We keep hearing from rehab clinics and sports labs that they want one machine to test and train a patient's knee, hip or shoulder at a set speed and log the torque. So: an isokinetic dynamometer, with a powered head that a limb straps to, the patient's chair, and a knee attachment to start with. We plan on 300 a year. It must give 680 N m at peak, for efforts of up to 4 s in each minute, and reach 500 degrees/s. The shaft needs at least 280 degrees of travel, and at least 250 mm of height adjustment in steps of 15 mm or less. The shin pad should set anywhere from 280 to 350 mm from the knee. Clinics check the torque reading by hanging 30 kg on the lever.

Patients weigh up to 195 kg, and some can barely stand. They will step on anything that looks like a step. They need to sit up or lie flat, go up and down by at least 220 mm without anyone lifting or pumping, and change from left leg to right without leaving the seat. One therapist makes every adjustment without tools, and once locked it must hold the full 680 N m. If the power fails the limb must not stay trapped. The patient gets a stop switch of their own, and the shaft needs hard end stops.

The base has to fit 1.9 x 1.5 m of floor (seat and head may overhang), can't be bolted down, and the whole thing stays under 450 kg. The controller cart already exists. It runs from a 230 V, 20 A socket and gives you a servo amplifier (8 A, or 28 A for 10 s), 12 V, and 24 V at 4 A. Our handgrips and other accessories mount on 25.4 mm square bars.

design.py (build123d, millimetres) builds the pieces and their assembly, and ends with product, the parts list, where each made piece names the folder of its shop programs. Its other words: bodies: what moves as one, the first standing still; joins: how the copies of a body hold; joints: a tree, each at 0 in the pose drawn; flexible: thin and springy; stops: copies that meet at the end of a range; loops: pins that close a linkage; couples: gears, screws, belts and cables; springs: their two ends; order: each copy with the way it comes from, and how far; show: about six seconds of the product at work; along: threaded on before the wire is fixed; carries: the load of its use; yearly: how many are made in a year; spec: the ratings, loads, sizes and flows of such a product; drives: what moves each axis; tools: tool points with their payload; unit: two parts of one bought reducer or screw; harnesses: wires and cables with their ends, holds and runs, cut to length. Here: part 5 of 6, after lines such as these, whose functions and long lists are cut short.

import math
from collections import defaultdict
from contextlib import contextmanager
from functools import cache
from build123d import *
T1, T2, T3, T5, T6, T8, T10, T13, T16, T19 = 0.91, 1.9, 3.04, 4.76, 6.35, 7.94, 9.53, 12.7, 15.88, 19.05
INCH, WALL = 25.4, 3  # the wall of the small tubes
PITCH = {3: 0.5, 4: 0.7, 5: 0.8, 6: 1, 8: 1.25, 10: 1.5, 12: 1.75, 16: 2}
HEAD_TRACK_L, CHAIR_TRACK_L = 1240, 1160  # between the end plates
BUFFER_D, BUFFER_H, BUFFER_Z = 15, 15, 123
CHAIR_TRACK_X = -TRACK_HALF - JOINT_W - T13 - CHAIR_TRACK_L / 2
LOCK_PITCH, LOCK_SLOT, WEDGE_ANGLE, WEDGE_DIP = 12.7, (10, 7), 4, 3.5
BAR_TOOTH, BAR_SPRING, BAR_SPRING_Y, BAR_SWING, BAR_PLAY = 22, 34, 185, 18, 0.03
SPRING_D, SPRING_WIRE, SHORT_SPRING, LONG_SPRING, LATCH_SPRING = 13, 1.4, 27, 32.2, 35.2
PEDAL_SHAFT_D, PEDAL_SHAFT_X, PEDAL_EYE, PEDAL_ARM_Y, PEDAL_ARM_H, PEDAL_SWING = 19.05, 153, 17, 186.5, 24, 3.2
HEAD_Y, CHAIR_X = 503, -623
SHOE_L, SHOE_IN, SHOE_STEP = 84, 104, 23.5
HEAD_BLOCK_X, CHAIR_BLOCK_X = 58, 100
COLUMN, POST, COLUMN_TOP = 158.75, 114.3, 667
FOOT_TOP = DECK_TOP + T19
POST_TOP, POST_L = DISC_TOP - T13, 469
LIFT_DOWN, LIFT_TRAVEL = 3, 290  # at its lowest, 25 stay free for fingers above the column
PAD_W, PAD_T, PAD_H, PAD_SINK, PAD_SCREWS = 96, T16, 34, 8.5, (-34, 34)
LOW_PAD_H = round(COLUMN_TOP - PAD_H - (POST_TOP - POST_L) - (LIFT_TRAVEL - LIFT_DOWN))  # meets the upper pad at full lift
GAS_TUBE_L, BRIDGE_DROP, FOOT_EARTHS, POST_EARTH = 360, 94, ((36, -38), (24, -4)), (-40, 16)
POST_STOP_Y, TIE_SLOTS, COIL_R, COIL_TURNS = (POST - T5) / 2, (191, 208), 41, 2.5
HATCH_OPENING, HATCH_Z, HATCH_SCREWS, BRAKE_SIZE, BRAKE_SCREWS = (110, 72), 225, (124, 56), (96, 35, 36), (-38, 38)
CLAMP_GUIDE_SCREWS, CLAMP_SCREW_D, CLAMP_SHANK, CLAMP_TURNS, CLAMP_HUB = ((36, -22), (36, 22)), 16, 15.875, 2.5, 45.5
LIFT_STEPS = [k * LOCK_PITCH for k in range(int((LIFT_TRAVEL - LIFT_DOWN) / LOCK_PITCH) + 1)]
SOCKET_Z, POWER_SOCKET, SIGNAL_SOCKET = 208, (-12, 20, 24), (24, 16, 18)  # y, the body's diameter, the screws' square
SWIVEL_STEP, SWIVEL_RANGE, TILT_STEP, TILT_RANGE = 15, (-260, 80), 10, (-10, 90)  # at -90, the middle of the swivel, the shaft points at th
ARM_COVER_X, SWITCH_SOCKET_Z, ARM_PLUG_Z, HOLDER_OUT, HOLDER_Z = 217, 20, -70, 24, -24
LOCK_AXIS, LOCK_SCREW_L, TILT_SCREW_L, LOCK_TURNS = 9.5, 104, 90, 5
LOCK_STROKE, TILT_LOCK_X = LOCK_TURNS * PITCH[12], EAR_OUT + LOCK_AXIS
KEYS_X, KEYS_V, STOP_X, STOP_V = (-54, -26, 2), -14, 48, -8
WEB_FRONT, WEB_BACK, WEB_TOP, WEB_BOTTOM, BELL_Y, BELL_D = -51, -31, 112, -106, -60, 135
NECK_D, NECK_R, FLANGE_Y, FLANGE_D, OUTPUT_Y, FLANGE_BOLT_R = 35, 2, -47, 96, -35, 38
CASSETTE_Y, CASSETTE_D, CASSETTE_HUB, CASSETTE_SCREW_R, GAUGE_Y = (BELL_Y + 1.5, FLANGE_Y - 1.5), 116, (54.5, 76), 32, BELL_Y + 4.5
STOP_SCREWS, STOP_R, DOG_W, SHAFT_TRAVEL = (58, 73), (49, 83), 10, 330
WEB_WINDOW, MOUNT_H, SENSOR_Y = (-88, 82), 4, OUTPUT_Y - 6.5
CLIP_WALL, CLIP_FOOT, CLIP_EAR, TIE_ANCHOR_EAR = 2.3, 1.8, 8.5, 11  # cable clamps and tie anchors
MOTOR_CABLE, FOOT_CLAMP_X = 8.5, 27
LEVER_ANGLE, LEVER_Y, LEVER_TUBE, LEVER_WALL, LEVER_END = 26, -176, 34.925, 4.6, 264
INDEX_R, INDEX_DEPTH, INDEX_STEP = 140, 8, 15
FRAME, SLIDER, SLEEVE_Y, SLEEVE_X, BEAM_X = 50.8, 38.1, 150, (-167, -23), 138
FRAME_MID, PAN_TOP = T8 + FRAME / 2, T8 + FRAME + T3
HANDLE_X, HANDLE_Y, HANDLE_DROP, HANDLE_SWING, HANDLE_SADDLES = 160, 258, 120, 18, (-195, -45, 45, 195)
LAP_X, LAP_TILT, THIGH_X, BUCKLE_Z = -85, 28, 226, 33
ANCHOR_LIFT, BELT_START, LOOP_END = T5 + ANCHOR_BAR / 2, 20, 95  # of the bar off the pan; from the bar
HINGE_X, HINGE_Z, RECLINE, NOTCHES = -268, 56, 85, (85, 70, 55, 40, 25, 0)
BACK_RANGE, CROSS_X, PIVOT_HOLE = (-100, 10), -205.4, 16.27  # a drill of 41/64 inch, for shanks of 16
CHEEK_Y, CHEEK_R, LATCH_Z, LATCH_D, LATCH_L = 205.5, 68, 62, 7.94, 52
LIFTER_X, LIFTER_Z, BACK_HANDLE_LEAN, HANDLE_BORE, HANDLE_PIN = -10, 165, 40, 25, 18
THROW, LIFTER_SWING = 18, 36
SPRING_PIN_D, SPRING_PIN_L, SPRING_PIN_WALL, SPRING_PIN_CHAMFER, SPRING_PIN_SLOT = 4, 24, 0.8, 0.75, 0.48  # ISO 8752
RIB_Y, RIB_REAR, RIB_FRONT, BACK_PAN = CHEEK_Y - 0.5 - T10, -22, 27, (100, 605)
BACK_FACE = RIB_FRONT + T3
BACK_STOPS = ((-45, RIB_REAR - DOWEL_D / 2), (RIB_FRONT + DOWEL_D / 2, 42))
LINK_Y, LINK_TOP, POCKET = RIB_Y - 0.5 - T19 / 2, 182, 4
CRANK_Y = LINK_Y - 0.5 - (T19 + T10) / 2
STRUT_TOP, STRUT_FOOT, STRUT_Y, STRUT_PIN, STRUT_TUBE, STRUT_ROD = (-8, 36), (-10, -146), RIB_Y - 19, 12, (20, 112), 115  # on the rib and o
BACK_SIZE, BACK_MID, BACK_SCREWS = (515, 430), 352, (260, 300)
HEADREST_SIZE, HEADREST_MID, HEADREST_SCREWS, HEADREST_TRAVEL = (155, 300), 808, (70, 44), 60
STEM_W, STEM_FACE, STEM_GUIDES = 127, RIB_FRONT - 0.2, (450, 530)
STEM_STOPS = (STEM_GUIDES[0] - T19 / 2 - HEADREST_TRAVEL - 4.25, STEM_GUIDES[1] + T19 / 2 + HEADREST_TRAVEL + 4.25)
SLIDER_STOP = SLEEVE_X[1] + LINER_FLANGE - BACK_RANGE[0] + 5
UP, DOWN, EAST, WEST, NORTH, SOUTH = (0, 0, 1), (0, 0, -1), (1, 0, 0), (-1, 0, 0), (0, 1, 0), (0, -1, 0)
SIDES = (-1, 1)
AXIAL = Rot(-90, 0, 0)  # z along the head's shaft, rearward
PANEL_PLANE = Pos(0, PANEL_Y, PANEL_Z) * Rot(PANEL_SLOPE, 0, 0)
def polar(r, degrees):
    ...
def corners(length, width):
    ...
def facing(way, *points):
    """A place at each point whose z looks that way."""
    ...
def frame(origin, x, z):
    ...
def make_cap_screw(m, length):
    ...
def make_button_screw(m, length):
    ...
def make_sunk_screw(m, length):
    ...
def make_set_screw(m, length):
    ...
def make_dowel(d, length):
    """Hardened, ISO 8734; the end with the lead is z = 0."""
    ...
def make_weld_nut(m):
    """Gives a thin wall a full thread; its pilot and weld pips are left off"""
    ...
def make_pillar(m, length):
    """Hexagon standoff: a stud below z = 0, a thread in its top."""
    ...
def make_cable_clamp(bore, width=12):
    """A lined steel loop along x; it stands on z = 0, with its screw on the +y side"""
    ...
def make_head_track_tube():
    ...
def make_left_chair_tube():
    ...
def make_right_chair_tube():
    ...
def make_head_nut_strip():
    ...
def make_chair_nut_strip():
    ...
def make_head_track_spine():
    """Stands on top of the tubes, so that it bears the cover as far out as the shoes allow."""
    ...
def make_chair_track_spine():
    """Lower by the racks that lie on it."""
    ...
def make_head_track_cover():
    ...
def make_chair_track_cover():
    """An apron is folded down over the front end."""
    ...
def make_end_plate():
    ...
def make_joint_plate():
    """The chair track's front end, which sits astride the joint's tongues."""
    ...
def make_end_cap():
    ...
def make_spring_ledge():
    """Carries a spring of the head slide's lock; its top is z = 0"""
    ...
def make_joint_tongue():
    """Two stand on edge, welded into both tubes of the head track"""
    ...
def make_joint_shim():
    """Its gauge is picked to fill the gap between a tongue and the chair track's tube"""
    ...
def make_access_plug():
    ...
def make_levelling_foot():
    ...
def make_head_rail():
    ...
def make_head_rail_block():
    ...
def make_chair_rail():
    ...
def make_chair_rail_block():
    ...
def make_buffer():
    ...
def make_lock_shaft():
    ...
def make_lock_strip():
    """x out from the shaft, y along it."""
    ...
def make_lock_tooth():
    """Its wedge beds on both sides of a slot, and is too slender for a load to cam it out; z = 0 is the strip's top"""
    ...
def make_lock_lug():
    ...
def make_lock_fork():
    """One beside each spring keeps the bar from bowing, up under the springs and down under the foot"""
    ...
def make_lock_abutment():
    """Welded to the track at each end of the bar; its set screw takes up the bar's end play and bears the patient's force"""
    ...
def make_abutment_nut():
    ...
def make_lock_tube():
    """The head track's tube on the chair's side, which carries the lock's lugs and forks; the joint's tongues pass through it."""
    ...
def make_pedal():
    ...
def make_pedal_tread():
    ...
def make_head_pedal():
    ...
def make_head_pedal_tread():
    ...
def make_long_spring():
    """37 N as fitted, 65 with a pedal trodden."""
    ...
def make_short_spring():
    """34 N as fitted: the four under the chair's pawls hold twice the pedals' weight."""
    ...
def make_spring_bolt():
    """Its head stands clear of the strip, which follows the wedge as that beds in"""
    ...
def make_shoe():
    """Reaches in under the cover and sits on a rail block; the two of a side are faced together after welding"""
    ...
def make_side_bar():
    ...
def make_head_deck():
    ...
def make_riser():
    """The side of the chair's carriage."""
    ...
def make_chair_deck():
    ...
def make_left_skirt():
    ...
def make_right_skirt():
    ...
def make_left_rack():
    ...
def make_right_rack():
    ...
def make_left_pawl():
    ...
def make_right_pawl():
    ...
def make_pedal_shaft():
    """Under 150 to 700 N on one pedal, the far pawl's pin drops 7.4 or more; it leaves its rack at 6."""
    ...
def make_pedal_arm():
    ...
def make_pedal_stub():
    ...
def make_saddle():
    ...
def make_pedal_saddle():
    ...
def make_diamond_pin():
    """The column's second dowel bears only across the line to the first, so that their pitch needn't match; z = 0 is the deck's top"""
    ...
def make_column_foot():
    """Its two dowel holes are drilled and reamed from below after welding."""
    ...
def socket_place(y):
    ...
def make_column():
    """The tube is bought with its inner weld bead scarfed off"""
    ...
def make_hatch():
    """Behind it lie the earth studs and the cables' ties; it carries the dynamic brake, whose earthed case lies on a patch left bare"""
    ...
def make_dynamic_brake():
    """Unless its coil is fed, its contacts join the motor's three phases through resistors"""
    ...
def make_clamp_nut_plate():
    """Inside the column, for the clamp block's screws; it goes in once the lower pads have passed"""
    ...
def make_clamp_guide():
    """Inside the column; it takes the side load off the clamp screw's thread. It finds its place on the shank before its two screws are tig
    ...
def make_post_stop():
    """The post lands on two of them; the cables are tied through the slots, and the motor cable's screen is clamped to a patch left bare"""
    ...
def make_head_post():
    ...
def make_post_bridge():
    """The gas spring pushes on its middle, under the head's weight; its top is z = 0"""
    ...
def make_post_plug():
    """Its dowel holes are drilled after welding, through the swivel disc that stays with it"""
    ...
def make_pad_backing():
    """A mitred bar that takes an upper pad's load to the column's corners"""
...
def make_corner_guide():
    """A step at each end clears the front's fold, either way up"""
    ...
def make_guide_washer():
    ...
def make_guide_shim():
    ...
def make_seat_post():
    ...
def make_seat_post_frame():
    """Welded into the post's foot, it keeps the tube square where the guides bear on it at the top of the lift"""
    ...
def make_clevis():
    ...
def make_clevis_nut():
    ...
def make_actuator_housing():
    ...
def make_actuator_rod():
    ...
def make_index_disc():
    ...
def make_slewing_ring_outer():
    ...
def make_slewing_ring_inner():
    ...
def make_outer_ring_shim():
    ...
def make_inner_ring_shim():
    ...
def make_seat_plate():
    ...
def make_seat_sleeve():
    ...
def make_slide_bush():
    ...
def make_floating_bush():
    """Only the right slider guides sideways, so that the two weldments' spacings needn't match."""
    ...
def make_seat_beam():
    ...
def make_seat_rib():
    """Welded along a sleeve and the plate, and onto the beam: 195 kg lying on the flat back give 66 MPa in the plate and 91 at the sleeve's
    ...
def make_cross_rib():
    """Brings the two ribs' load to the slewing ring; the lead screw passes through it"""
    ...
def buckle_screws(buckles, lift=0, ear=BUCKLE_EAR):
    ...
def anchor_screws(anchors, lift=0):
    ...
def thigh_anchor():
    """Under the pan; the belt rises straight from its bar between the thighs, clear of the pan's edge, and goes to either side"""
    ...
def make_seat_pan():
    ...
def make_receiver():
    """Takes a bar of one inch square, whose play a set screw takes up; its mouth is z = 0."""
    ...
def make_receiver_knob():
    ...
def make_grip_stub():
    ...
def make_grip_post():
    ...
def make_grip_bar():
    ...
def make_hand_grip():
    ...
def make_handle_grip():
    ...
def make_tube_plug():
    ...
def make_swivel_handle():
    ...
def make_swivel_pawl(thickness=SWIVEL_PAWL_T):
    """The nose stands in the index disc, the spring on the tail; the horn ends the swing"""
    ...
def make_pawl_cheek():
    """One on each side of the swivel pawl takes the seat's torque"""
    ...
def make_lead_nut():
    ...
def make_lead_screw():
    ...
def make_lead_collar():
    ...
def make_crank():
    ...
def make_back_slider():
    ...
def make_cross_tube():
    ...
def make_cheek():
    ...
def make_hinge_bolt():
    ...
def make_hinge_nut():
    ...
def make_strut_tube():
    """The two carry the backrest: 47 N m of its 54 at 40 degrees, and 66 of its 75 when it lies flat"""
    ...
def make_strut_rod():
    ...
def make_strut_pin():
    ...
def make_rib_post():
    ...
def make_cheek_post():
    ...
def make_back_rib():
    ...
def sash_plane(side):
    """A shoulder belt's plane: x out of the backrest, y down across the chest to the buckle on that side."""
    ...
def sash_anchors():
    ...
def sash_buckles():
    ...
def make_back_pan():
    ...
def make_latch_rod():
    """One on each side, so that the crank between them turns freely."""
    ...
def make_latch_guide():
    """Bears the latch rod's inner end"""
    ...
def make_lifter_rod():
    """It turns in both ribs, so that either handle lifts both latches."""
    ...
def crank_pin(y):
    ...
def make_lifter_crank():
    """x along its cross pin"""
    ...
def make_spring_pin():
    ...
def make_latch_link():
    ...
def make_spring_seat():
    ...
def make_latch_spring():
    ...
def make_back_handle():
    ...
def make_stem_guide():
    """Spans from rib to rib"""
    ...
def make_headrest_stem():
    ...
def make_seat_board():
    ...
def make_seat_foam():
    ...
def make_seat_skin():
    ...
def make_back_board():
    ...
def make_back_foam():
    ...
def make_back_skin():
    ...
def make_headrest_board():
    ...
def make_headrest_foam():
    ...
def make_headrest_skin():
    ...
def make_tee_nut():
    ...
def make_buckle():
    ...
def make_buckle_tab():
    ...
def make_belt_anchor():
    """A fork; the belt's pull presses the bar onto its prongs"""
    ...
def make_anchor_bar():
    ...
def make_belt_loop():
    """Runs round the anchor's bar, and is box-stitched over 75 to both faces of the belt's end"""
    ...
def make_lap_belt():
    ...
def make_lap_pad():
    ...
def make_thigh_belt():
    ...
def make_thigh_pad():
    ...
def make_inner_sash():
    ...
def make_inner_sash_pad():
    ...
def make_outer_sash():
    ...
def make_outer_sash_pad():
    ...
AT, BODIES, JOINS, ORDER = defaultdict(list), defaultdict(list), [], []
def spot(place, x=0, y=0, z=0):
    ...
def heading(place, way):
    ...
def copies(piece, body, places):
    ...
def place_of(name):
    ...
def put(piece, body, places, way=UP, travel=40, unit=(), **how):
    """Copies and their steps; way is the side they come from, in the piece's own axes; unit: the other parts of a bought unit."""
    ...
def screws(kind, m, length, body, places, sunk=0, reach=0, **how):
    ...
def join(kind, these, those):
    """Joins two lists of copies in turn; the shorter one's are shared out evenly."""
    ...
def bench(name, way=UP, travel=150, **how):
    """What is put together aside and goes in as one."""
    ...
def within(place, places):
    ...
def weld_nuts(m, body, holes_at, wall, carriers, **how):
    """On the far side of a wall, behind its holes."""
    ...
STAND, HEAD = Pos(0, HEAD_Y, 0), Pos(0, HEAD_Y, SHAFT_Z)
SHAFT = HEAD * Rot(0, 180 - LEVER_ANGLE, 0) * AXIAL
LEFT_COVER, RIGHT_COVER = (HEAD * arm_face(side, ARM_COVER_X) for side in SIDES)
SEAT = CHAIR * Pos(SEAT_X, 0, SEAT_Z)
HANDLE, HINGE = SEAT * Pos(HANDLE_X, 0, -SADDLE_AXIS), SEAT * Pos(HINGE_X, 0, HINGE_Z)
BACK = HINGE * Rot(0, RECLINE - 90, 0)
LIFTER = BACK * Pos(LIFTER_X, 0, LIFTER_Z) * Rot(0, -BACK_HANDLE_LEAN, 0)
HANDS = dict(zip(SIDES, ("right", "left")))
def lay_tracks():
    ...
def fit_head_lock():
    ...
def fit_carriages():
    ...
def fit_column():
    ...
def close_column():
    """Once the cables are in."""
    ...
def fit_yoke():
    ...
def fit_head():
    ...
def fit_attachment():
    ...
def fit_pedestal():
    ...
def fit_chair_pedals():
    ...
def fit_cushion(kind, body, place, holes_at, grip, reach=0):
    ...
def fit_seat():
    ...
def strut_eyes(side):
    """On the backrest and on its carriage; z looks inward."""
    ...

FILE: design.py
def fit_back_carriage():
    cross = SEAT * Pos(CROSS_X, 0, FRAME_MID)
    stop_holes = [SEAT * frame((SLIDER_STOP, side * (SLEEVE_Y + SLIDER / 2), FRAME_MID), EAST, (0, side, 0)) for side in SIDES]
    with bench("back carriage", WEST, 300):
        tube = put("Cross tube", "back carriage", cross)
        sliders = join("weld", put("Back slider", "back carriage", [SEAT * Pos(0, side * SLEEVE_Y, FRAME_MID) * Rot(90 - 90 * side, 0, 0) for side in SIDES], EAST), tube)
        weld_nuts(6, "back carriage", stop_holes, WALL, sliders, way=EAST, travel=30)
        cheeks = [join("weld", put("Cheek", "back carriage", HINGE * Pos(0, side * (CHEEK_Y + T10 / 2), 0), (0, side, 0)), tube) for side in SIDES]
        for side, cheek in zip(SIDES, cheeks):
            join("press", put("Dowel 8x20", "back carriage", within(HINGE, facing((0, side, 0), *[(x, side * (CHEEK_Y + T10 - 20), z) for x, z in BACK_STOPS]))), cheek)
            join("weld", put("Cheek post", "back carriage", strut_eyes(side)[1] * Pos(0, 0, -STRUT_PIN / 2)), cheek)
        collar, crank = cross * frame((FRAME / 2 + 0.1, 0, 0), DOWN, EAST), cross * frame((-FRAME / 2 - 0.1, 0, 0), DOWN, WEST)
        put("Lead collar", "crank", collar, WEST, 60)
        put("Lead screw", "crank", crank * Pos(0, 0, 24), travel=260)
        screws("Set", 6, 8, "crank", [collar * frame((16, 0, 8), UP, EAST)])
        put("Crank", "crank", crank)
        screws("Set", 6, 8, "crank", [crank * frame((-16, 0, 10), UP, WEST)])
    for side, stop in zip(SIDES, stop_holes):
        screws("Cap", 6, 10, "back carriage", [stop], path=[[0, side * 35, 0], [-80, 0, 0], [0, 0, -150]])


def fit_back():
    spring_z = LINK_TOP - POCKET
    with bench("back frame", heading(BACK, UP), 140):
        pan = put("Back pan", "back", BACK)
        weld_nuts(5, "back", within(BACK, anchor_screws(sash_anchors())), T3, pan)
        ribs = join("weld", put("Back rib", "back", on(BACK, [(0, side * (RIB_Y + T10 / 2)) for side in SIDES]), WEST), pan)
        join("weld", put("Spring seat", "back", on(BACK, [(0, side * LINK_Y, spring_z + LATCH_SPRING - POCKET) for side in SIDES]), WEST), ribs)
        join("weld", put("Buckle tab", "back", within(BACK, sash_buckles()), NORTH), ribs)
        for guide in put("Stem guide", "back", on(BACK, [(RIB_FRONT, 0, z) for z in STEM_GUIDES]), WEST):
            join("weld", [guide], pan + ribs)
        join("weld", put("Latch guide", "back", on(BACK, [(0, side * CRANK_Y) for side in SIDES]), WEST), pan)
        join("weld", put("Rib post", "back", [strut_eyes(side)[0] * Pos(0, 0, -STRUT_PIN / 2) for side in SIDES]), ribs)
        put("Latch spring", "back", on(BACK, [(0, side * LINK_Y, spring_z) for side in SIDES]), DOWN, 10)
        cranks = []
        for side, hand in HANDS.items():
            put("Latch link", f"{hand} latch", BACK * Pos(0, side * LINK_Y, 0), path=[heading(BACK, (0, 0, -5)), heading(BACK, (-50, 0, 0))])
            put("Latch rod", f"{hand} latch", BACK * frame((0, side * (CHEEK_Y + T10 + 1), LATCH_Z), EAST, (0, side, 0)), travel=60)
            screws("Set", 5, 6, f"{hand} latch", within(BACK, facing(WEST, (-LATCH_D / 2 - 6, side * LINK_Y, LATCH_Z))))
            with bench(f"{hand} lifter crank", (0, -side, 0), 30):
                cranks += put("Lifter crank", "back handles", LIFTER * Pos(0, side * CRANK_Y, 0))
                join("press", put("Dowel 8x24", "back handles", within(LIFTER, facing((0, side, 0), crank_pin(side * (CRANK_Y - T10 / 2))))), cranks[-1:])
        rod = put("Lifter rod", "back handles", LIFTER * AXIAL, travel=470)
        handles = put("Back handle", "back handles", [LIFTER * frame((0, side * CHEEK_Y, 0), UP, (0, side, 0)) for side in SIDES])
        pins = put("Spring pin", "back handles", within(LIFTER, facing(WEST, *[(-SPRING_PIN_L / 2, side * y, 0) for y in (CRANK_Y, CHEEK_Y + HANDLE_PIN) for side in SIDES])))
        join("press", join("press", pins, rod), cranks + handles)
    put("Hinge bolt", "back", [HINGE * frame((0, side * (CHEEK_Y + T10), 0), EAST, (0, side, 0)) for side in SIDES])
    put("Hinge nut", "back", [HINGE * frame((0, side * RIB_Y, 0), EAST, (0, -side, 0)) for side in SIDES], travel=15)
    for side, hand in HANDS.items():
        top, foot = (eye.position for eye in strut_eyes(side))
        across = Vector(NORTH).cross(foot - top)
        put("Strut tube", f"{hand} strut", frame(top, across, foot - top), (0, -side, 0), unit=copies("Strut rod", f"{hand} strut rod", frame(foot, across, top - foot)))
        for body, eye in zip(("back", "back carriage"), strut_eyes(side)):
            put("Strut pin", body, eye * Pos(0, 0, STRUT_PIN / 2))
    put("Headrest stem", "headrest", BACK, travel=250)
    screws("Cap", 5, 6, "headrest", within(BACK, facing(WEST, *[(STEM_FACE - T6, 0, z) for z in STEM_STOPS])))
    put("Clamp knob", "headrest knob", BACK * frame((STEM_FACE - T6 - 20, 0, STEM_GUIDES[1]), UP, WEST))
    fit_cushion("Back", "back", BACK * frame((BACK_FACE, 0, BACK_MID), UP, EAST), corners(*BACK_SCREWS), T3)
    fit_cushion("Headrest", "headrest", BACK * frame((STEM_FACE, 0, HEADREST_MID), UP, EAST), corners(*HEADREST_SCREWS), T6)


def fit_belt(belt, pad, body, place, buckles, loop=()):
    webbing = join("clamp", put(belt, body, place, in_place="threaded"), buckles)
    join("sew", put(pad, body, place, in_place="threaded") + list(loop), webbing)


def fit_anchor(name, body, place, reach=0, **how):
    with bench(f"{name} anchor", heading(place, UP), 40, **how):
        fork = put("Belt anchor", body, place)
        eye = place * frame((0, 0, ANCHOR_LIFT), DOWN, NORTH)
        join("weld", put("Anchor bar", body, eye, WEST), fork)
    screws("Button", 5, 12, body, anchor_screws([place], T5), reach=reach)
    return put("Belt loop", body, eye, in_place="threaded")


def fit_belts():
    fit_belt("Lap belt", "Lap pad", "seat", SEAT * Pos(LAP_X, 0, BUCKLE_Z) * Rot(0, LAP_TILT, 0) * Plane.YZ.location, ["Buckle-1", "Buckle-2"])
    loop = fit_anchor("thigh", "seat", SEAT * thigh_anchor(), 120, path=[[0, 0, -15], [0, 210, 0], [0, 0, -120]])
    fit_belt("Thigh belt", "Thigh pad", "seat", SEAT * Pos(THIGH_X, 0, BUCKLE_Z) * Plane.YZ.location, ["Buckle-4"], loop)
    buckles = put("Buckle", "back", within(BACK, sash_buckles()), NORTH)
    screws("Button", 5, 10, "back", within(BACK, buckle_screws(sash_buckles(), 3)))
    for side, kind, buckle, anchor in zip(SIDES, ("Outer", "Inner"), buckles, within(BACK, sash_anchors())):
        fit_belt(f"{kind} sash", f"{kind} sash pad", "back", BACK * sash_plane(side), [buckle], fit_anchor(kind.lower(), "back", anchor))


for stage in (lay_tracks, fit_head_lock, fit_carriages, fit_column, fit_yoke, fit_head, close_column, fit_pedestal, fit_chair_pedals, fit_seat, fit_back_carriage, fit_back, fit_belts, fit_attachment):
    stage()


def placed(shape, piece):
    return [place * shape for place in AT[piece]]


if __name__ == "__main__":
    assembly = Compound(children=[
        *placed(make_head_track_tube(), "Head track tube"),  # Head track tube
        *placed(make_left_chair_tube(), "Left chair tube"),  # Left chair tube
        *placed(make_right_chair_tube(), "Right chair tube"),  # Right chair tube
        *placed(make_head_nut_strip(), "Head nut strip"),  # Head nut strip
        *placed(make_chair_nut_strip(), "Chair nut strip"),  # Chair nut strip
        *placed(make_head_track_spine(), "Head track spine"),  # Head track spine
        *placed(make_chair_track_spine(), "Chair track spine"),  # Chair track spine
        *placed(make_head_track_cover(), "Head track cover"),  # Head track cover
        *placed(make_chair_track_cover(), "Chair track cover"),  # Chair track cover
        *placed(make_end_plate(), "End plate"),  # End plate
        *placed(make_joint_plate(), "Joint plate"),  # Joint plate
        *placed(make_end_cap(), "End cap"),  # End cap
        *placed(make_spring_ledge(), "Spring ledge"),  # Spring ledge
        *placed(make_joint_tongue(), "Joint tongue"),  # Joint tongue
        *placed(make_joint_shim(), "Joint shim"),  # Joint shim
        *placed(make_access_plug(), "Access plug"),  # Access plug
        *placed(make_levelling_foot(), "Levelling foot"),  # Levelling foot
        *placed(make_head_rail(), "Head rail"),  # Head rail
        *placed(make_head_rail_block(), "Head rail block"),  # Head rail block
        *placed(make_chair_rail(), "Chair rail"),  # Chair rail
        *placed(make_chair_rail_block(), "Chair rail block"),  # Chair rail block
        *placed(make_buffer(), "Buffer"),  # Buffer
        *placed(make_lock_shaft(), "Lock shaft"),  # Lock shaft
        *placed(make_lock_strip(), "Lock strip"),  # Lock strip
        *placed(make_lock_tooth(), "Lock tooth"),  # Lock tooth
        *placed(make_lock_lug(), "Lock lug"),  # Lock lug
        *placed(make_lock_fork(), "Lock fork"),  # Lock fork
        *placed(make_lock_abutment(), "Lock abutment"),  # Lock abutment
        *placed(make_abutment_nut(), "Abutment nut"),  # Abutment nut
        *placed(make_lock_tube(), "Lock tube"),  # Lock tube
        *placed(make_pedal(), "Pedal"),  # Pedal
        *placed(make_pedal_tread(), "Pedal tread"),  # Pedal tread
        *placed(make_head_pedal(), "Head pedal"),  # Head pedal
        *placed(make_head_pedal_tread(), "Head pedal tread"),  # Head pedal tread
        *placed(make_long_spring(), "Long spring"),  # Long spring
        *placed(make_short_spring(), "Short spring"),  # Short spring
        *placed(make_spring_bolt(), "Spring bolt"),  # Spring bolt
        *placed(make_shoe(), "Shoe"),  # Shoe
        *placed(make_side_bar(), "Side bar"),  # Side bar
        *placed(make_head_deck(), "Head deck"),  # Head deck
        *placed(make_riser(), "Riser"),  # Riser
        *placed(make_chair_deck(), "Chair deck"),  # Chair deck
        *placed(make_left_skirt(), "Left skirt"),  # Left skirt
        *placed(make_right_skirt(), "Right skirt"),  # Right skirt
        *placed(make_left_rack(), "Left rack"),  # Left rack
        *placed(make_right_rack(), "Right rack"),  # Right rack
        *placed(make_left_pawl(), "Left pawl"),  # Left pawl
        *placed(make_right_pawl(), "Right pawl"),  # Right pawl
        *placed(make_pedal_shaft(), "Pedal shaft"),  # Pedal shaft
        *placed(make_pedal_arm(), "Pedal arm"),  # Pedal arm
        *placed(make_pedal_stub(), "Pedal stub"),  # Pedal stub
        *placed(make_saddle(), "Saddle"),  # Saddle
        *placed(make_pedal_saddle(), "Pedal saddle"),  # Pedal saddle
        *placed(make_diamond_pin(), "Diamond pin"),  # Diamond pin

        *placed(make_column_foot(), "Column foot"),  # Column foot
        *placed(make_column(), "Column"),  # Column
        *placed(make_hatch(), "Hatch"),  # Hatch
        *placed(make_dynamic_brake(), "Dynamic brake"),  # Dynamic brake
        *placed(make_clamp_nut_plate(), "Clamp nut plate"),  # Clamp nut plate
        *placed(make_clamp_guide(), "Clamp guide"),  # Clamp guide
        *placed(make_post_stop(), "Post stop"),  # Post stop
        *placed(make_head_post(), "Head post"),  # Head post
        *placed(make_post_bridge(), "Post bridge"),  # Post bridge
        *placed(make_post_plug(), "Post plug"),  # Post plug
        *placed(make_pad_backing(), "Pad backing"),  # Pad backing
        *placed(make_upper_pad(), "Upper pad"),  # Upper pad
        *placed(make_lower_pad(), "Lower pad"),  # Lower pad
        *placed(make_pad_shim(), "Pad shim"),  # Pad shim
        *placed(make_lower_shim(), "Lower shim"),  # Lower shim
        *placed(make_pad_washer(), "Pad washer"),  # Pad washer
        *placed(make_column_collar(), "Column collar"),  # Column collar
        *placed(make_gas_spring_rod(), "Gas spring rod"),  # Gas spring rod
        *placed(make_gas_spring_tube(), "Gas spring tube"),  # Gas spring tube
        *placed(make_clamp_block(), "Clamp block"),  # Clamp block
        *placed(make_clamp_screw(), "Clamp screw"),  # Clamp screw
        *placed(make_lift_lever(), "Lift lever"),  # Lift lever
        *placed(make_earth_stud(), "Earth stud"),  # Earth stud
        *placed(make_power_socket(), "Power socket"),  # Power socket
        *placed(make_power_plug(), "Power plug"),  # Power plug
        *placed(make_signal_socket(), "Signal socket"),  # Signal socket
        *placed(make_signal_plug(), "Signal plug"),  # Signal plug
        *placed(make_swivel_disc(), "Swivel disc"),  # Swivel disc
        *placed(make_spindle(), "Spindle"),  # Spindle
        *placed(make_spindle_nut(), "Spindle nut"),  # Spindle nut
        *placed(make_thrust_race(), "Thrust race"),  # Thrust race
        *placed(make_thrust_washer(), "Thrust washer"),  # Thrust washer
        *placed(make_pivot_bush(), "Pivot bush"),  # Pivot bush
        *placed(make_lock_body(), "Lock body"),  # Lock body
        *placed(make_lock_bolt(), "Lock bolt"),  # Lock bolt
        *placed(make_lock_screw(), "Lock screw"),  # Lock screw
        *placed(make_tilt_screw(), "Tilt screw"),  # Tilt screw
        *placed(make_lock_knob(), "Lock knob"),  # Lock knob
        *placed(make_yoke(), "Yoke"),  # Yoke
        *placed(make_left_arm_cover(), "Left arm cover"),  # Left arm cover
        *placed(make_right_arm_cover(), "Right arm cover"),  # Right arm cover
        *placed(make_arm_plug(), "Arm plug"),  # Arm plug
        *placed(make_well_plug(), "Well plug"),  # Well plug
        *placed(make_trunnion(), "Trunnion"),  # Trunnion
        *placed(make_tilt_sector(), "Tilt sector"),  # Tilt sector
        *placed(make_switch_holder(), "Switch holder"),  # Switch holder
        *placed(make_hand_switch(), "Hand switch"),  # Hand switch
        *placed(make_switch_socket(), "Switch socket"),  # Switch socket
        *placed(make_switch_nut(), "Switch nut"),  # Switch nut
        *placed(make_switch_plug(), "Switch plug"),  # Switch plug
        *placed(make_front_cover(), "Front cover"),  # Front cover
        *placed(make_rear_cover(), "Rear cover"),  # Rear cover
        *placed(make_button_panel(), "Button panel"),  # Button panel
        *placed(make_push_button(), "Push button"),  # Push button
        *placed(make_stop_button(), "Stop button"),  # Stop button
        *placed(make_button_nut(), "Button nut"),  # Button nut
        *placed(make_dial(), "Dial"),  # Dial
        *placed(make_shaft_stop(), "Shaft stop"),  # Shaft stop
        *placed(make_chassis(), "Chassis"),  # Chassis
        *placed(make_output_shaft(), "Output shaft"),  # Output shaft
        *placed(make_gauge_bridge(), "Gauge bridge"),  # Gauge bridge
        *placed(make_cassette_case(), "Cassette case"),  # Cassette case
        *placed(make_cassette_hub(), "Cassette hub"),  # Cassette hub
        *placed(make_magnet_ring(), "Magnet ring"),  # Magnet ring
        *placed(make_angle_sensor(), "Angle sensor"),  # Angle sensor
        *placed(make_bearing_cup(), "Bearing cup"),  # Bearing cup
        *placed(make_bearing_cone(), "Bearing cone"),  # Bearing cone
        *placed(make_cup_spacer(), "Cup spacer"),  # Cup spacer
        *placed(make_bearing_nut(), "Bearing nut"),  # Bearing nut
        *placed(make_bearing_cap(), "Bearing cap"),  # Bearing cap
        *placed(make_shaft_seal(), "Shaft seal"),  # Shaft seal
        *placed(make_reducer_case(), "Reducer case"),  # Reducer case
        *placed(make_reducer_shim(), "Reducer shim"),  # Reducer shim
        *placed(make_reducer_output(), "Reducer output"),  # Reducer output
        *placed(make_reducer_input(), "Reducer input"),  # Reducer input
        *placed(make_motor_plate(), "Motor plate"),  # Motor plate
        *placed(make_motor_stator(), "Motor stator"),  # Motor stator
        *placed(make_motor_rotor(), "Motor rotor"),  # Motor rotor
        *placed(make_motor_encoder(), "Motor encoder"),  # Motor encoder
        *placed(make_tie_mount(), "Tie mount"),  # Tie mount
        *placed(make_tie_anchor(), "Tie anchor"),  # Tie anchor
        *placed(make_screen_clamp(), "Screen clamp"),  # Screen clamp
        *placed(make_cable_clamp(7), "Cable clamp 7"),  # Cable clamp 7
        *placed(make_cable_clamp(9), "Cable clamp 9"),  # Cable clamp 9
        *placed(make_cable_clamp(12), "Cable clamp 12"),  # Cable clamp 12
        *placed(make_clamp_nut(), "Clamp nut"),  # Clamp nut
        *placed(make_head_board(), "Head board"),  # Head board
        *placed(make_stop_dog(), "Stop dog"),  # Stop dog
        *placed(make_lever_hub(), "Lever hub"),  # Lever hub
        *placed(make_shaft_knob(), "Shaft knob"),  # Shaft knob
        *placed(make_lever_tube(), "Lever tube"),  # Lever tube
        *placed(make_lever_gusset(), "Lever gusset"),  # Lever gusset
        *placed(make_lever_boss(), "Lever boss"),  # Lever boss
        *placed(make_lever_knob(), "Lever knob"),  # Lever knob
        *placed(make_clamp_knob(), "Clamp knob"),  # Clamp knob
        *placed(make_lever_bar(), "Lever bar"),  # Lever bar
        *placed(make_drop_link(), "Drop link"),  # Drop link
        *placed(make_cuff_rod(), "Cuff rod"),  # Cuff rod
        *placed(make_cuff_sleeve(), "Cuff sleeve"),  # Cuff sleeve
        *placed(make_cuff_washer(), "Cuff washer"),  # Cuff washer
        *placed(make_cradle_rib(), "Cradle rib"),  # Cradle rib
        *placed(make_calf_cradle(), "Calf cradle"),  # Calf cradle
        *placed(make_cuff(), "Cuff"),  # Cuff
        *placed(make_hook_flap(), "Hook flap"),  # Hook flap
        *placed(make_shin_pad(), "Shin pad"),  # Shin pad
        *placed(make_pedestal_side(), "Pedestal side"),  # Pedestal side
        *placed(make_scale_side(), "Scale side"),  # Scale side
        *placed(make_pointer(), "Pointer"),  # Pointer
        *placed(make_pedestal_front(), "Pedestal front"),  # Pedestal front
        *placed(make_bulkhead(), "Bulkhead"),  # Bulkhead
        *placed(make_pedestal_cap(), "Pedestal cap"),  # Pedestal cap
        *placed(make_pedestal_back(), "Pedestal back"),  # Pedestal back
        *placed(make_switch_shelf(), "Switch shelf"),  # Switch shelf
        *placed(make_foot_switch(), "Foot switch"),  # Foot switch
        *placed(make_cord_grip(), "Cord grip"),  # Cord grip
        *placed(make_lead_clip(), "Lead clip"),  # Lead clip
        *placed(make_corner_guide(), "Corner guide"),  # Corner guide
        *placed(make_guide_washer(), "Guide washer"),  # Guide washer
        *placed(make_guide_shim(), "Guide shim"),  # Guide shim
        *placed(make_seat_post(), "Seat post"),  # Seat post
        *placed(make_seat_post_frame(), "Seat post frame"),  # Seat post frame
        *placed(make_clevis(), "Clevis"),  # Clevis
        *placed(make_clevis_nut(), "Clevis nut"),  # Clevis nut
        *placed(make_actuator_housing(), "Actuator housing"),  # Actuator housing
        *placed(make_actuator_rod(), "Actuator rod"),  # Actuator rod
        *placed(make_index_disc(), "Index disc"),  # Index disc
        *placed(make_slewing_ring_outer(), "Slewing ring outer"),  # Slewing ring outer
        *placed(make_slewing_ring_inner(), "Slewing ring inner"),  # Slewing ring inner
        *placed(make_outer_ring_shim(), "Outer ring shim"),  # Outer ring shim
        *placed(make_inner_ring_shim(), "Inner ring shim"),  # Inner ring shim
        *placed(make_seat_plate(), "Seat plate"),  # Seat plate
        *placed(make_seat_sleeve(), "Seat sleeve"),  # Seat sleeve
        *placed(make_slide_bush(), "Slide bush"),  # Slide bush
        *placed(make_floating_bush(), "Floating bush"),  # Floating bush
        *placed(make_seat_beam(), "Seat beam"),  # Seat beam
        *placed(make_seat_rib(), "Seat rib"),  # Seat rib
        *placed(make_cross_rib(), "Cross rib"),  # Cross rib
        *placed(make_seat_pan(), "Seat pan"),  # Seat pan
        *placed(make_receiver(), "Receiver"),  # Receiver
        *placed(make_receiver_knob(), "Receiver knob"),  # Receiver knob
        *placed(make_grip_stub(), "Grip stub"),  # Grip stub
        *placed(make_grip_post(), "Grip post"),  # Grip post
        *placed(make_grip_bar(), "Grip bar"),  # Grip bar
        *placed(make_hand_grip(), "Hand grip"),  # Hand grip
        *placed(make_handle_grip(), "Handle grip"),  # Handle grip
        *placed(make_tube_plug(), "Tube plug"),  # Tube plug
        *placed(make_swivel_handle(), "Swivel handle"),  # Swivel handle
        *placed(make_swivel_pawl(), "Swivel pawl"),  # Swivel pawl
        *placed(make_pawl_cheek(), "Pawl cheek"),  # Pawl cheek
        *placed(make_lead_nut(), "Lead nut"),  # Lead nut
        *placed(make_lead_screw(), "Lead screw"),  # Lead screw
        *placed(make_lead_collar(), "Lead collar"),  # Lead collar
        *placed(make_crank(), "Crank"),  # Crank
        *placed(make_back_slider(), "Back slider"),  # Back slider
        *placed(make_cross_tube(), "Cross tube"),  # Cross tube
        *placed(make_cheek(), "Cheek"),  # Cheek
        *placed(make_hinge_bolt(), "Hinge bolt"),  # Hinge bolt
        *placed(make_hinge_nut(), "Hinge nut"),  # Hinge nut
        *placed(make_strut_tube(), "Strut tube"),  # Strut tube
        *placed(make_strut_rod(), "Strut rod"),  # Strut rod
        *placed(make_strut_pin(), "Strut pin"),  # Strut pin
        *placed(make_rib_post(), "Rib post"),  # Rib post
        *placed(make_cheek_post(), "Cheek post"),  # Cheek post
        *placed(make_back_rib(), "Back rib"),  # Back rib
        *placed(make_back_pan(), "Back pan"),  # Back pan
        *placed(make_latch_rod(), "Latch rod"),  # Latch rod
        *placed(make_latch_guide(), "Latch guide"),  # Latch guide
        *placed(make_lifter_rod(), "Lifter rod"),  # Lifter rod
        *placed(make_lifter_crank(), "Lifter crank"),  # Lifter crank
        *placed(make_spring_pin(), "Spring pin"),  # Spring pin
        *placed(make_latch_link(), "Latch link"),  # Latch link
        *placed(make_spring_seat(), "Spring seat"),  # Spring seat
        *placed(make_latch_spring(), "Latch spring"),  # Latch spring
        *placed(make_back_handle(), "Back handle"),  # Back handle
        *placed(make_stem_guide(), "Stem guide"),  # Stem guide
        *placed(make_headrest_stem(), "Headrest stem"),  # Headrest stem
        *placed(make_seat_board(), "Seat board"),  # Seat board
        *placed(make_seat_foam(), "Seat foam"),  # Seat foam
        *placed(make_seat_skin(), "Seat skin"),  # Seat skin
        *placed(make_back_board(), "Back board"),  # Back board
        *placed(make_back_foam(), "Back foam"),  # Back foam
        *placed(make_back_skin(), "Back skin"),  # Back skin
        *placed(make_headrest_board(), "Headrest board"),  # Headrest board
        *placed(make_headrest_foam(), "Headrest foam"),  # Headrest foam
        *placed(make_headrest_skin(), "Headrest skin"),  # Headrest skin
        *placed(make_tee_nut(), "Tee nut"),  # Tee nut
        *placed(make_buckle(), "Buckle"),  # Buckle
        *placed(make_buckle_tab(), "Buckle tab"),  # Buckle tab
        *placed(make_belt_anchor(), "Belt anchor"),  # Belt anchor
        *placed(make_anchor_bar(), "Anchor bar"),  # Anchor bar
        *placed(make_belt_loop(), "Belt loop"),  # Belt loop
        *placed(make_lap_belt(), "Lap belt"),  # Lap belt
        *placed(make_lap_pad(), "Lap pad"),  # Lap pad
        *placed(make_thigh_belt(), "Thigh belt"),  # Thigh belt
        *placed(make_thigh_pad(), "Thigh pad"),  # Thigh pad
        *placed(make_inner_sash(), "Inner sash"),  # Inner sash
        *placed(make_inner_sash_pad(), "Inner sash pad"),  # Inner sash pad
        *placed(make_outer_sash(), "Outer sash"),  # Outer sash
        *placed(make_outer_sash_pad(), "Outer sash pad"),  # Outer sash pad
        *placed(make_button_screw(3, 6), "Button screw M3x6"),  # Button screw M3x6
        *placed(make_button_screw(4, 6), "Button screw M4x6"),  # Button screw M4x6
        *placed(make_button_screw(4, 8), "Button screw M4x8"),  # Button screw M4x8
        *placed(make_button_screw(4, 10), "Button screw M4x10"),  # Button screw M4x10
        *placed(make_button_screw(4, 12), "Button screw M4x12"),  # Button screw M4x12
        *placed(make_button_screw(4, 16), "Button screw M4x16"),  # Button screw M4x16
        *placed(make_button_screw(5, 10), "Button screw M5x10"),  # Button screw M5x10
        *placed(make_button_screw(5, 12), "Button screw M5x12"),  # Button screw M5x12
        *placed(make_button_screw(6, 16), "Button screw M6x16"),  # Button screw M6x16
        *placed(make_button_screw(6, 30), "Button screw M6x30"),  # Button screw M6x30
        *placed(make_button_screw(10, 40), "Button screw M10x40"),  # Button screw M10x40
        *placed(make_cap_screw(3, 16), "Cap screw M3x16"),  # Cap screw M3x16
        *placed(make_cap_screw(5, 6), "Cap screw M5x6"),  # Cap screw M5x6
        *placed(make_cap_screw(5, 10), "Cap screw M5x10"),  # Cap screw M5x10
        *placed(make_cap_screw(5, 20), "Cap screw M5x20"),  # Cap screw M5x20
        *placed(make_cap_screw(6, 10), "Cap screw M6x10"),  # Cap screw M6x10
        *placed(make_cap_screw(6, 16), "Cap screw M6x16"),  # Cap screw M6x16
        *placed(make_cap_screw(6, 20), "Cap screw M6x20"),  # Cap screw M6x20
        *placed(make_cap_screw(6, 30), "Cap screw M6x30"),  # Cap screw M6x30
        *placed(make_cap_screw(8, 16), "Cap screw M8x16"),  # Cap screw M8x16
        *placed(make_cap_screw(8, 20), "Cap screw M8x20"),  # Cap screw M8x20
        *placed(make_cap_screw(8, 25), "Cap screw M8x25"),  # Cap screw M8x25
        *placed(make_cap_screw(8, 30), "Cap screw M8x30"),  # Cap screw M8x30
        *placed(make_cap_screw(8, 30), "Black cap screw M8x30"),  # Black cap screw M8x30
        *placed(make_cap_screw(8, 50), "Cap screw M8x50"),  # Cap screw M8x50
        *placed(make_cap_screw(10, 25), "Cap screw M10x25"),  # Cap screw M10x25
        *placed(make_cap_screw(10, 30), "Cap screw M10x30"),  # Cap screw M10x30
        *placed(make_cap_screw(10, 70), "Cap screw M10x70"),  # Cap screw M10x70
        *placed(make_cap_screw(12, 25), "Cap screw M12x25"),  # Cap screw M12x25
        *placed(make_dowel(6, 16), "Dowel 6x16"),  # Dowel 6x16
        *placed(make_dowel(8, 20), "Dowel 8x20"),  # Dowel 8x20
        *placed(make_dowel(8, 24), "Dowel 8x24"),  # Dowel 8x24
        *placed(make_dowel(8, 30), "Dowel 8x30"),  # Dowel 8x30
        *placed(make_pillar(3, 8), "Pillar M3x8"),  # Pillar M3x8
        *placed(make_pillar(5, 25), "Pillar M5x25"),  # Pillar M5x25
        *placed(make_pillar(5, 30), "Pillar M5x30"),  # Pillar M5x30
        *placed(make_pillar(5, 50), "Pillar M5x50"),  # Pillar M5x50
        *placed(make_pillar(5, 70), "Pillar M5x70"),  # Pillar M5x70
        *placed(make_pillar(5, 80), "Pillar M5x80"),  # Pillar M5x80
        *placed(make_set_screw(5, 6), "Set screw M5x6"),  # Set screw M5x6
        *placed(make_set_screw(6, 8), "Set screw M6x8"),  # Set screw M6x8
        *placed(make_set_screw(6, 20), "Set screw M6x20"),  # Set screw M6x20
        *placed(make_set_screw(10, 35), "Set screw M10x35"),  # Set screw M10x35
        *placed(make_sunk_screw(4, 12), "Sunk screw M4x12"),  # Sunk screw M4x12
        *placed(make_sunk_screw(5, 16), "Sunk screw M5x16"),  # Sunk screw M5x16
        *placed(make_sunk_screw(5, 20), "Sunk screw M5x20"),  # Sunk screw M5x20
        *placed(make_sunk_screw(6, 25), "Sunk screw M6x25"),  # Sunk screw M6x25
        *placed(make_sunk_screw(8, 20), "Sunk screw M8x20"),  # Sunk screw M8x20
        *placed(make_sunk_screw(8, 30), "Sunk screw M8x30"),  # Sunk screw M8x30
        *placed(make_sunk_screw(10, 35), "Sunk screw M10x35"),  # Sunk screw M10x35
        *placed(make_weld_nut(4), "Weld nut M4"),  # Weld nut M4
        *placed(make_weld_nut(5), "Weld nut M5"),  # Weld nut M5
        *placed(make_weld_nut(6), "Weld nut M6"),  # Weld nut M6
        *placed(make_weld_nut(10), "Weld nut M10"),  # Weld nut M10
    ])

STEEL, STRONG, SHEET, SHAFTING = "mild steel S235", "structural steel S355", "steel DC01", "steel C45"
ALLOY, WEAR = "alloy steel 42CrMo4", "wear steel 450 HB"  # both bought quenched and tempered
ALUMINIUM, ACETAL, ABS = "aluminium 6061-T6", "acetal (POM)", "ABS V0"
IVORY, BLACK, ZINC, CHROME, BLACKENED = "#dcd8c4 paint", "black paint", "zinc steel", "chrome", "blackened steel"
IVORY_PLASTIC, CREAM_PLASTIC, WHITE_PLASTIC, BLACK_PLASTIC = "#dcd8c4 plastic", "#e0dbc2 plastic", "white plastic", "black plastic"
VINYL, WEBBING, BELT_PAD = "#303032 leather", "#6c6a68 fabric", "#505052 leather"  # the vinyl has a leather grain


def thread(outside, d, start, end, pitch=None):
    return {"male": outside, "d": d, "pitch": pitch or PITCH[d], "from": list(start), "to": list(end)}


def male(d, start, end, pitch=None):
    return [thread(True, d, (0, 0, start), (0, 0, end), pitch)]


def female(d, start, end, points=((0, 0),), pitch=None):
    return [thread(False, d, (x, y, start), (x, y, end), pitch) for x, y in points]


def joint(name, kind, on_body, moves, place, way, span=None, **more):
    return {"name": name, "type": kind, "on": on_body, "moves": moves, "at": spot(place), "axis": heading(place, way), **({"range": list(span)} if span else {}), **more}


def knob_joint(name, on_body, moves, copy, m, turns):
    return joint(name, "screw", on_body, moves, place_of(copy), UP, (0, round(360 * turns)), pitch=PITCH[m])


def lock_joints(kind, on_body, screw):
    """The knob's screw turns in the bolt, and its thread in the lock's body moves both."""
    return [joint(f"{kind} bolt", "slide", on_body, f"{kind} bolt", place_of(screw), UP, (0, LOCK_STROKE)),
            joint(f"{kind} lock", "hinge", f"{kind} bolt", f"{kind} knob", place_of(screw), UP, (0, LOCK_OPEN))]


def strut_joints(hand, tube):
    """They only follow the backrest."""
    return [joint(f"{hand} strut", "hinge", "back", f"{hand} strut", tube, NORTH, (-5, 78)), joint(f"{hand} strut rod", "slide", f"{hand} strut", f"{hand} strut rod", tube, UP, (-41, 1))]


def stops(name, span, *pairs):
    return [{"joint": name, "at": at, "between": list(pair)} for at, pair in zip(span, pairs)]


def spring(copy, seat, moving, length):
    return {"copy": copy, "from": [seat, spot(place_of(copy))], "to": [moving, spot(place_of(copy), z=length)]}


def slide_range(length, spread, at):
    half = length / 2 - BUFFER_H - spread - SHOE_L / 2
    return round(-half - at, 2), round(half - at, 2)


HEAD_SLIDE, CHAIR_SLIDE = slide_range(HEAD_TRACK_L, HEAD_BLOCK_X, HEAD_Y), slide_range(CHAIR_TRACK_L, CHAIR_BLOCK_X, CHAIR_X - CHAIR_TRACK_X)
HEAD_LIFT, BACK_TILT = (round(-LIFT_DOWN, 2), round(COLUMN_TOP - PAD_H - POST_TOP + POST_L - LOW_PAD_H, 2)), (-RECLINE, 90 - RECLINE)
SHAFT_RANGE = (90 - LEVER_ANGLE - SHAFT_TRAVEL / 2, 90 - LEVER_ANGLE + SHAFT_TRAVEL / 2)
TORQUE, LOCK_OPEN = 680, 360 * LOCK_TURNS
CHAIR_AWAY = {"chair pedal": PEDAL_SWING, "chair slide": -36 * LOCK_PITCH}  # no interlock: head, lever and seat only need this room for their whole ranges
UNLOCKED = {"chair pedal": PEDAL_SWING, "head pedal": BAR_SWING, "lift clamp": 360 * CLAMP_TURNS, "swivel lock": LOCK_OPEN, "tilt lock": LOCK_OPEN, "swivel handle": HANDLE_SWING, "back handle": LIFTER_SWING}
FOR_SHOULDER = {"head slide": -20 * LOCK_PITCH, "head lift": round(LIFT_STEPS[12], 1), "head swivel": -2 * SWIVEL_STEP, "head tilt": 5 * TILT_STEP, "seat swivel": -3 * INDEX_STEP, "backrest": NOTCHES[1] - RECLINE}

TRUNK_NETS = ("+12V", "GND", "TORQUE", "REF", "ANGLE", "ANGLE_REF", "ENC+", "ENC-", "KEY1", "KEY2", "KEY3", "HOT", "STOP1_A", "STOP2_A", "STOP1_B", "STOP2_B", "SCREEN")  # twisted in pairs, in this order
ENCODER_NETS, ANGLE_NETS, BRIDGE_NETS = ("+5V", "GND", "ENC+", "ENC-", "HOT", "SCREEN"), ("+5V", "GND", "ANGLE"), ("+5V", "GND", "SENSE+", "SENSE-", "SCREEN")
PANEL_NETS, HAND_NETS = ("GND", "KEY1", "KEY2", "KEY3", "STOP1_A", "STOP2_A", "STOP1_LINK", "STOP2_LINK"), ("STOP1_LINK", "STOP2_LINK", "STOP1_B", "STOP2_B")
PHASES = {"U": "brown", "V": "black", "W": "grey", "PE": "green-yellow"}
POWER = {"U": "brown", "V": "black", "PE": "green-yellow", "BRAKE+": "white", "BRAKE-": "blue", "W": "grey"}  # M23 insert 5 + PE: the third place is the leading earth contact, bonded to the shell
MOTOR_CORES = {**PHASES, "SCREEN": "clear"}
COLOURS = ("red", "black", "white", "brown", "green", "yellow", "grey", "pink", "blue", "violet", "orange", "white-red", "white-green", "brown-green", "white-blue", "brown-blue", "white-black")
AMPS = {"U": 8, "V": 8, "W": 8, "PE": 0, "SCREEN": 0, "+12V": 0.3, "GND": 0.3, "BRAKE+": 0.2, "BRAKE-": 0.2, "+24V": 4, "0V": 4}
SOCKETS = {"J1": (-2, 22), "J2": (-10, 37), "J3": (12, 37), "J4": (11, -5), "J5": (9, 8), "J6": (-13, 8)}  # on the head board


def end(copy, by, place, at, out, **more):
    return {"on": copy, "by": by, "at": spot(place, *at), "out": heading(place, out), **more}


def on_board(ref):
    return {"board": "Head board-1", "ref": ref}


def hold(place, at, along, **by):
    return {**by, "at": spot(place, *at), "along": heading(place, along)}


def mount(copy, lift=5, aside=0):
    return hold(place_of(copy), (0, aside, MOUNT_H + lift), EAST, tie=copy)


def clamped(copy, bore):
    return hold(place_of(copy), (0, 0, bore / 2 + CLIP_WALL), EAST, by=copy)


def power_pin(net):
    return f"socket.{list(POWER).index(net) + 1}"


def via(place, *points):
    return [spot(place, *point) for point in points]


def cable(kind, d, start, finish, nets, colours=COLOURS, shift=0):
    return {"kind": kind, "d": d, "from": start, "to": finish, "cores": [[net, str(k), str(k + shift), colour, AMPS.get(net, 0.1)] for k, (net, colour) in enumerate(zip(nets, colours), 1)]}


def tails(size, start, finish, nets, colours=COLOURS):
    """Single wires, pin to pin."""
    return [[net, f"{start}.{k}", f"{finish}.{k}", f"{size} {colour}", AMPS.get(net, 0.1)] for k, (net, colour) in enumerate(zip(nets, colours), 1)]


def earth(k, out, **more):
    stud = place_of(f"Earth stud-{k}")
    return end(f"Earth stud-{k}", "ring M5", stud, (0, 0, 3), out, row=heading(stud, UP), **more)


def coil(low, high):
    """Loose turns round the gas spring: they stretch with the lift, and open or close with the swivel."""
    count = round(6 * COIL_TURNS)
    return via(STAND, *[(*polar(COIL_R, 90 + 60 * k), low + (high - low) * k / count) for k in range(1, count + 1)])


def through_spindle(y):
    return via(HEAD, (2, y, -250), (3, y, -215), (-12, 1.5 * y, -187))


def through_yoke(y):
    """From the clamp beside the well up the left arm, clear of its walls."""
    return via(HEAD, (-110, 2 * y, -184), (-166, 2 * y, -180), (-196, 2 * y, -146), (-205, 2 * y, -105))


def through_trunnion(y):
    return via(HEAD, (-206, 2 * y, -55), (-208, 1.6 * y, -22), (-187, y, 2), (-150, y, -2), (-116, y, -2))


BRAKE_FACE, TIE_Y, COIL_TOP = BRAKE_SIZE[2] - COLUMN / 2, POST_STOP_Y - T6 / 2, POST_TOP - BRIDGE_DROP

# Supplies, from the controller's cart, which is left out; it holds the mains breaker, the isolating transformer and a fuse for each of them:
#   servo amplifier, 230 V, 8 A (28 A for 10 s; a contraction of 5 s in each minute is 8 A r.m.s.): hose, M23 socket, dynamic brake, motor cable, motor
#   12 V, 0.3 A: hose, M12 socket, signal cable, head board J1; the board makes 5 V, 0.1 A for encoder (J2), angle sensor (J3) and torque bridge (J4)
#   12 V, 0.2 A: hose, M23 socket, coil of the dynamic brake
#   24 V, 4 A: lift lead, two changeover foot switches that reverse it, seat actuator
# The three keys reach the controller by J5, the motor's thermal protector (HOT) by J2.
# Stop button (J5) and hand switch (J6) lie in series in both channels of the cart's safety relay, which finds shorts between them.
# A stop is of category 1: the relay's instant contacts drop the seat lift and make the amplifier brake at peak torque;
# its delayed ones, 0.1 s later, drop the servo's contactor and the dynamic brake's coil.
# All screens are earthed at the cart and at the sockets' shells; the motor cable's by a clamp and its drain wire at each end, in the column and in the head.
# The clamps at the ear are shut with the head at mid tilt: 50 degrees each way over 470 are 106 degrees a metre, of the 210 that the cables bear.
HARNESSES = [
    {"name": "Power inlet", "after": "Power socket-1",
     "ends": {"socket": end("Power socket-1", "solder", STAND * socket_place(POWER_SOCKET[0]), (0, 0, -8), DOWN, pitch=3.2),
              "earth": earth(1, WEST),
              "brake": end("Dynamic brake-1", "Mega-Fit 2x3", STAND, (BRAKE_FACE, -28, SOCKET_Z), EAST, row=[0, 1, 0], fitted_in_place=True)},
     "holds": {"fork": hold(STAND, (46, POWER_SOCKET[0] - 2, SOCKET_Z), WEST)},
     "runs": [["socket", 24, "fork", 115, *via(STAND, (28, -30, SOCKET_Z + 12), (32, -58, SOCKET_Z + 8), (10, -42, SOCKET_Z)), "brake"], ["fork", 70, *via(STAND, (12, -24, FOOT_TOP + 14)), "earth"]],
     "wires": [*[[net, power_pin(net), f"brake.{k}", f"1.5 mm2 flex 600 V {POWER[net]}", AMPS.get(net, 0.1)] for k, net in ((1, "U"), (2, "V"), (3, "W"), (5, "BRAKE+"), (6, "BRAKE-"))],
               *[["PE", pin, "earth.1", "1.5 mm2 flex green-yellow"] for pin in (power_pin("PE"), "brake.4")]]},
    {"name": "Motor cable", "after": "Trunnion-2",
     "ends": {"brake": end("Dynamic brake-1", "Mega-Fit 2x2", STAND, (BRAKE_FACE, 18, SOCKET_Z), EAST, row=[0, 1, 0], fitted_in_place=True),
              "earth": earth(2, EAST), "bond": earth(2, (0.3, 1, 0)), "yoke": earth(4, (0.6, -1, 0)),
              "cores": {"by": "strip", "body": "head carriage", **hold(place_of("Screen clamp-2"), (16, 0, MOTOR_CABLE / 2 + CLIP_WALL), WEST)},
              "motor": end("Motor stator-1", "Mega-Fit 2x3", HEAD, (-12, 61, 95), WEST, row=[0, 1, 0], fitted_in_place=True)},
     "holds": {"screen": clamped("Screen clamp-2", MOTOR_CABLE), "foot": hold(STAND, (0, TIE_Y - 6.5, sum(TIE_SLOTS) / 2), WEST, tie="Post stop-2"),
               "beam": clamped("Cable clamp 12-1", 12), "arm": mount("Tie anchor-2", 2.2), "ear": clamped("Screen clamp-1", MOTOR_CABLE)},
     "runs": [["brake", 135, *via(STAND, (20, 12, SOCKET_Z - 6), (62, 24, SOCKET_Z - 14)), "cores"], ["earth", 90, *via(STAND, (66, 16, FOOT_TOP + 5)), "cores"],
              ["bond", 60, "foot"],
              ["cores", 16, "screen", FOOT_CLAMP_X, "foot", 1050, *coil(sum(TIE_SLOTS) / 2, COIL_TOP - 10), *through_spindle(5), "beam", 470, *through_yoke(5), *through_trunnion(5), *via(HEAD, (-94, 7, 22)), "ear", 120,
               *via(HEAD, (-92, 44, 96), (-62, 60, 97)), "motor"],
              ["beam", 205, *via(HEAD, (-110, 20, -178), (-160, 20, -176), (-189, 16, -144)), "arm", 34, "yoke"]],
     "wires": [*tails("1.5 mm2 flex 600 V", "brake", "cores", "UVW", PHASES.values()), ["PE", "earth.1", "cores.4", "1.5 mm2 flex green-yellow"], ["SCREEN>PE", "cores.5", "earth.1", "0.75 mm2 flex black"],
               ["PE", "bond.1", "yoke.1", "2.5 mm2 flex green-yellow"]],
     "cables": [cable("4x1.5 screened robot cable 600 V with a drain wire", MOTOR_CABLE, "cores", "motor", MOTOR_CORES, MOTOR_CORES.values())]},
    {"name": "Post bond", "after": "Trunnion-2",
     "ends": {"post": earth(3, EAST, after="Earth stud-3"), "yoke": earth(4, SOUTH)},
     "holds": {"bridge": hold(STAND, (28, -INCH / 2 - 2, COIL_TOP - T13 / 2), WEST, tie="Post bridge-1", after="Earth stud-3"), "arm": mount("Tie anchor-2", 2.2, 4)},
     "runs": [["post", 360, *via(STAND, (46, -44, 400), (48, -22, COIL_TOP - 30)), "bridge", 445, *via(STAND, (10, -15, COIL_TOP + 15), (6, -12, COIL_TOP + 50)),
               *via(HEAD, (-7, 0, -245), (-7, 0, -205), (-20, 14, -192), (-100, 28, -198), (-165, 28, -186), (-191, 22, -146)), "arm", 33, "yoke"]],
     "wires": [["PE", "post.1", "yoke.1", "2.5 mm2 flex green-yellow"]]},

    {"name": "Signal cable", "after": "Trunnion-2",
     "ends": {"socket": end("Signal socket-1", "solder", STAND * socket_place(SIGNAL_SOCKET[0]), (0, 0, -8), DOWN, pitch=0.8),
              "cores": {"by": "strip", "body": "head", **hold(HEAD, (WEB_WINDOW[0], WEB_FRONT - 8, WEB_WINDOW[1] + 3), SOUTH)},
              "switch": end("Switch socket-1", "solder", LEFT_COVER, (0, SWITCH_SOCKET_Z + 5.5, -8), NORTH, row=[0, 1, 0], pitch=1.5),
              "J1": {**on_board("J1"), "fitted_in_place": True}, "J6": on_board("J6")},
     "holds": {"foot": hold(STAND, (0, TIE_Y - 4, TIE_SLOTS[1] + 11), WEST, tie="Post stop-2", after="Signal socket-1"),
               "beam": clamped("Cable clamp 7-1", 7), "arm": mount("Tie anchor-1", 2.2), "ear": clamped("Cable clamp 9-1", 9)},
     "runs": [["socket", 79, "foot", 985, *coil(TIE_SLOTS[1] + 11, COIL_TOP + 10), *through_spindle(-5), "beam", 475, *through_yoke(-5), *through_trunnion(-5), *via(HEAD, (-94, -4, 20)), "ear", 72,
               *via(HEAD, (-92, -28, 82)), "cores", 115, *via(HEAD, (-92, -88, 76), (-102, -102, 48)), "J1"],
              ["switch", 245, *via(HEAD, (-209, -14, 38), (-208, -37, 5), (-204, -28, -50)), "arm"],
              ["arm", 255, *via(HEAD, (-198, -14, -60), (-207, 0, -28), (-196, 0, -8), (-150, 0, 7), (-116, 0, 6), (-102, 3, 24)), "ear"],
              ["ear", 175, *via(HEAD, (-100, -18, 74), (-96, -40, 77), (-106, -74, 72), (-120, -92, 40)), "J6"]],
     "wires": tails("0.14 mm2 flex", "cores", "J1", TRUNK_NETS),
     "cables": [cable("9x2x0.14 screened twisted-pair robot cable", 7.3, "socket", "cores", TRUNK_NETS), cable("4x0.14 robot cable", 3.4, "switch", "J6", HAND_NETS)]},
    {"name": "Encoder lead", "after": "Head board-1",
     "ends": {"encoder": end("Motor encoder-1", "lead", HEAD, (-28, 98, 0), WEST), "J2": on_board("J2")},
     "holds": {"ear": mount("Tie mount-2", 2.5)},
     "runs": [["encoder", 200, *via(HEAD, (-70, 96, 8), (-100, 76, 44), (-107, 45, 82)), "ear", 175, *via(HEAD, (-97, -28, 91), (-96, -55, 88), (-108, -90, 62)), "J2"]],
     "cables": [cable("3x2x0.14 screened twisted-pair cable", 4.6, "encoder", "J2", ENCODER_NETS)]},
    {"name": "Angle lead", "after": "Head board-1",
     "ends": {"sensor": end("Angle sensor-1", "lead", place_of("Angle sensor-1"), (0, 0, 66), UP), "J3": on_board("J3")},
     "runs": [["sensor", 200, *via(HEAD, (-14, -48, 140), (-42, -62, 120), (-72, -88, 74), (-88, -96, 48)), "J3"]],
     "cables": [cable("3x0.14 cable", 3, "sensor", "J3", ANGLE_NETS)]},
    {"name": "Gauge tails", "after": "Cassette case-1",
     "ends": {"bridge": end("Gauge bridge-1", "lead", SHAFT * Rot(0, 0, 70), (NECK_D / 2 + 1, 0, GAUGE_Y), NORTH, pitch=1, row=[0, 1, 0]),
              "hub": end("Cassette hub-1", "solder", SHAFT * Rot(0, 0, 130), (CASSETTE_SCREW_R, 0, CASSETTE_Y[0] - 0.7), WEST, pitch=2)},
     "runs": [["bridge", 29, "hub"]],
     "wires": tails("AWG30 PTFE flex", "bridge", "hub", BRIDGE_NETS[:4])},
    {"name": "Gauge lead", "after": "Head board-1",
     "ends": {"cassette": end("Cassette case-1", "lead", HEAD, (0, GAUGE_Y, CASSETTE_D / 2), UP), "J4": {**on_board("J4"), "fitted_in_place": True}},
     "holds": {"bell": mount("Tie mount-1", 2)},
     "runs": [["cassette", 39, "bell", 210, *via(HEAD, (-14, -62, 120), (-40, -74, 96), (-56, -82, 58), (-78, -92, 18)), "J4"]],
     "cables": [cable("4x0.14 screened cable with a drain wire", 3.4, "cassette", "J4", BRIDGE_NETS)]},
    {"name": "Panel", "after": "Trunnion-2",
     "ends": {"J5": on_board("J5"), "stop": end("Stop button-1", "solder", place_of("Stop button-1"), (0, 0, -22), DOWN),
              **{f"key{k}": end(f"Push button-{k}", "solder", place_of(f"Push button-{k}"), (0, 0, -20), DOWN) for k in (1, 2, 3)}},
     "holds": {f"fork{k}": hold(HEAD * PANEL_PLANE, (x - 14, KEYS_V, -34), EAST) for k, x in enumerate(KEYS_X, 1)},
     "runs": [["J5", 165, *via(HEAD, (-96, -100, 6), (-86, -114, 40), (-84, -102, 76)), "fork1", 29, "fork2", 29, "fork3", 75, "stop"], *[[f"fork{k}", 22, f"key{k}"] for k in (1, 2, 3)]],
     "wires": [*[[f"KEY{k}", f"J5.{k + 1}", f"key{k}.1", f"AWG26 {COLOURS[6 + k]}", 0.01] for k in (1, 2, 3)],
               *[["GND", a, b, "AWG26 black", 0.01] for a, b in (("J5.1", "key1.2"), ("key1.2", "key2.2"), ("key2.2", "key3.2"))],
               *[[net, f"J5.{k + 4}", f"stop.{k}", f"AWG26 {COLOURS[k + 1]}", 0.1] for k, net in enumerate(PANEL_NETS[4:], 1)]]},
    {"name": "Hand switch lead",
     "ends": {"plug": end("Switch socket-1", "M8 4", place_of("Switch plug-1"), (0, -34, 9), SOUTH, drawn="Switch plug-1"), "switch": end("Hand switch-1", "lead", place_of("Hand switch-1"), (0, 0, -58), DOWN)},
     "runs": [{"via": ["plug", 810, *via(HEAD, (-234, -12, -240), (-238, -14, -385), (-242, 22, -425), (-244, 58, -385), (-243, 56, -240)), "switch"], "cover": "spiral"}],
     "cables": [cable("4x0.25 cable", 8, "plug", "switch", HAND_NETS)]},
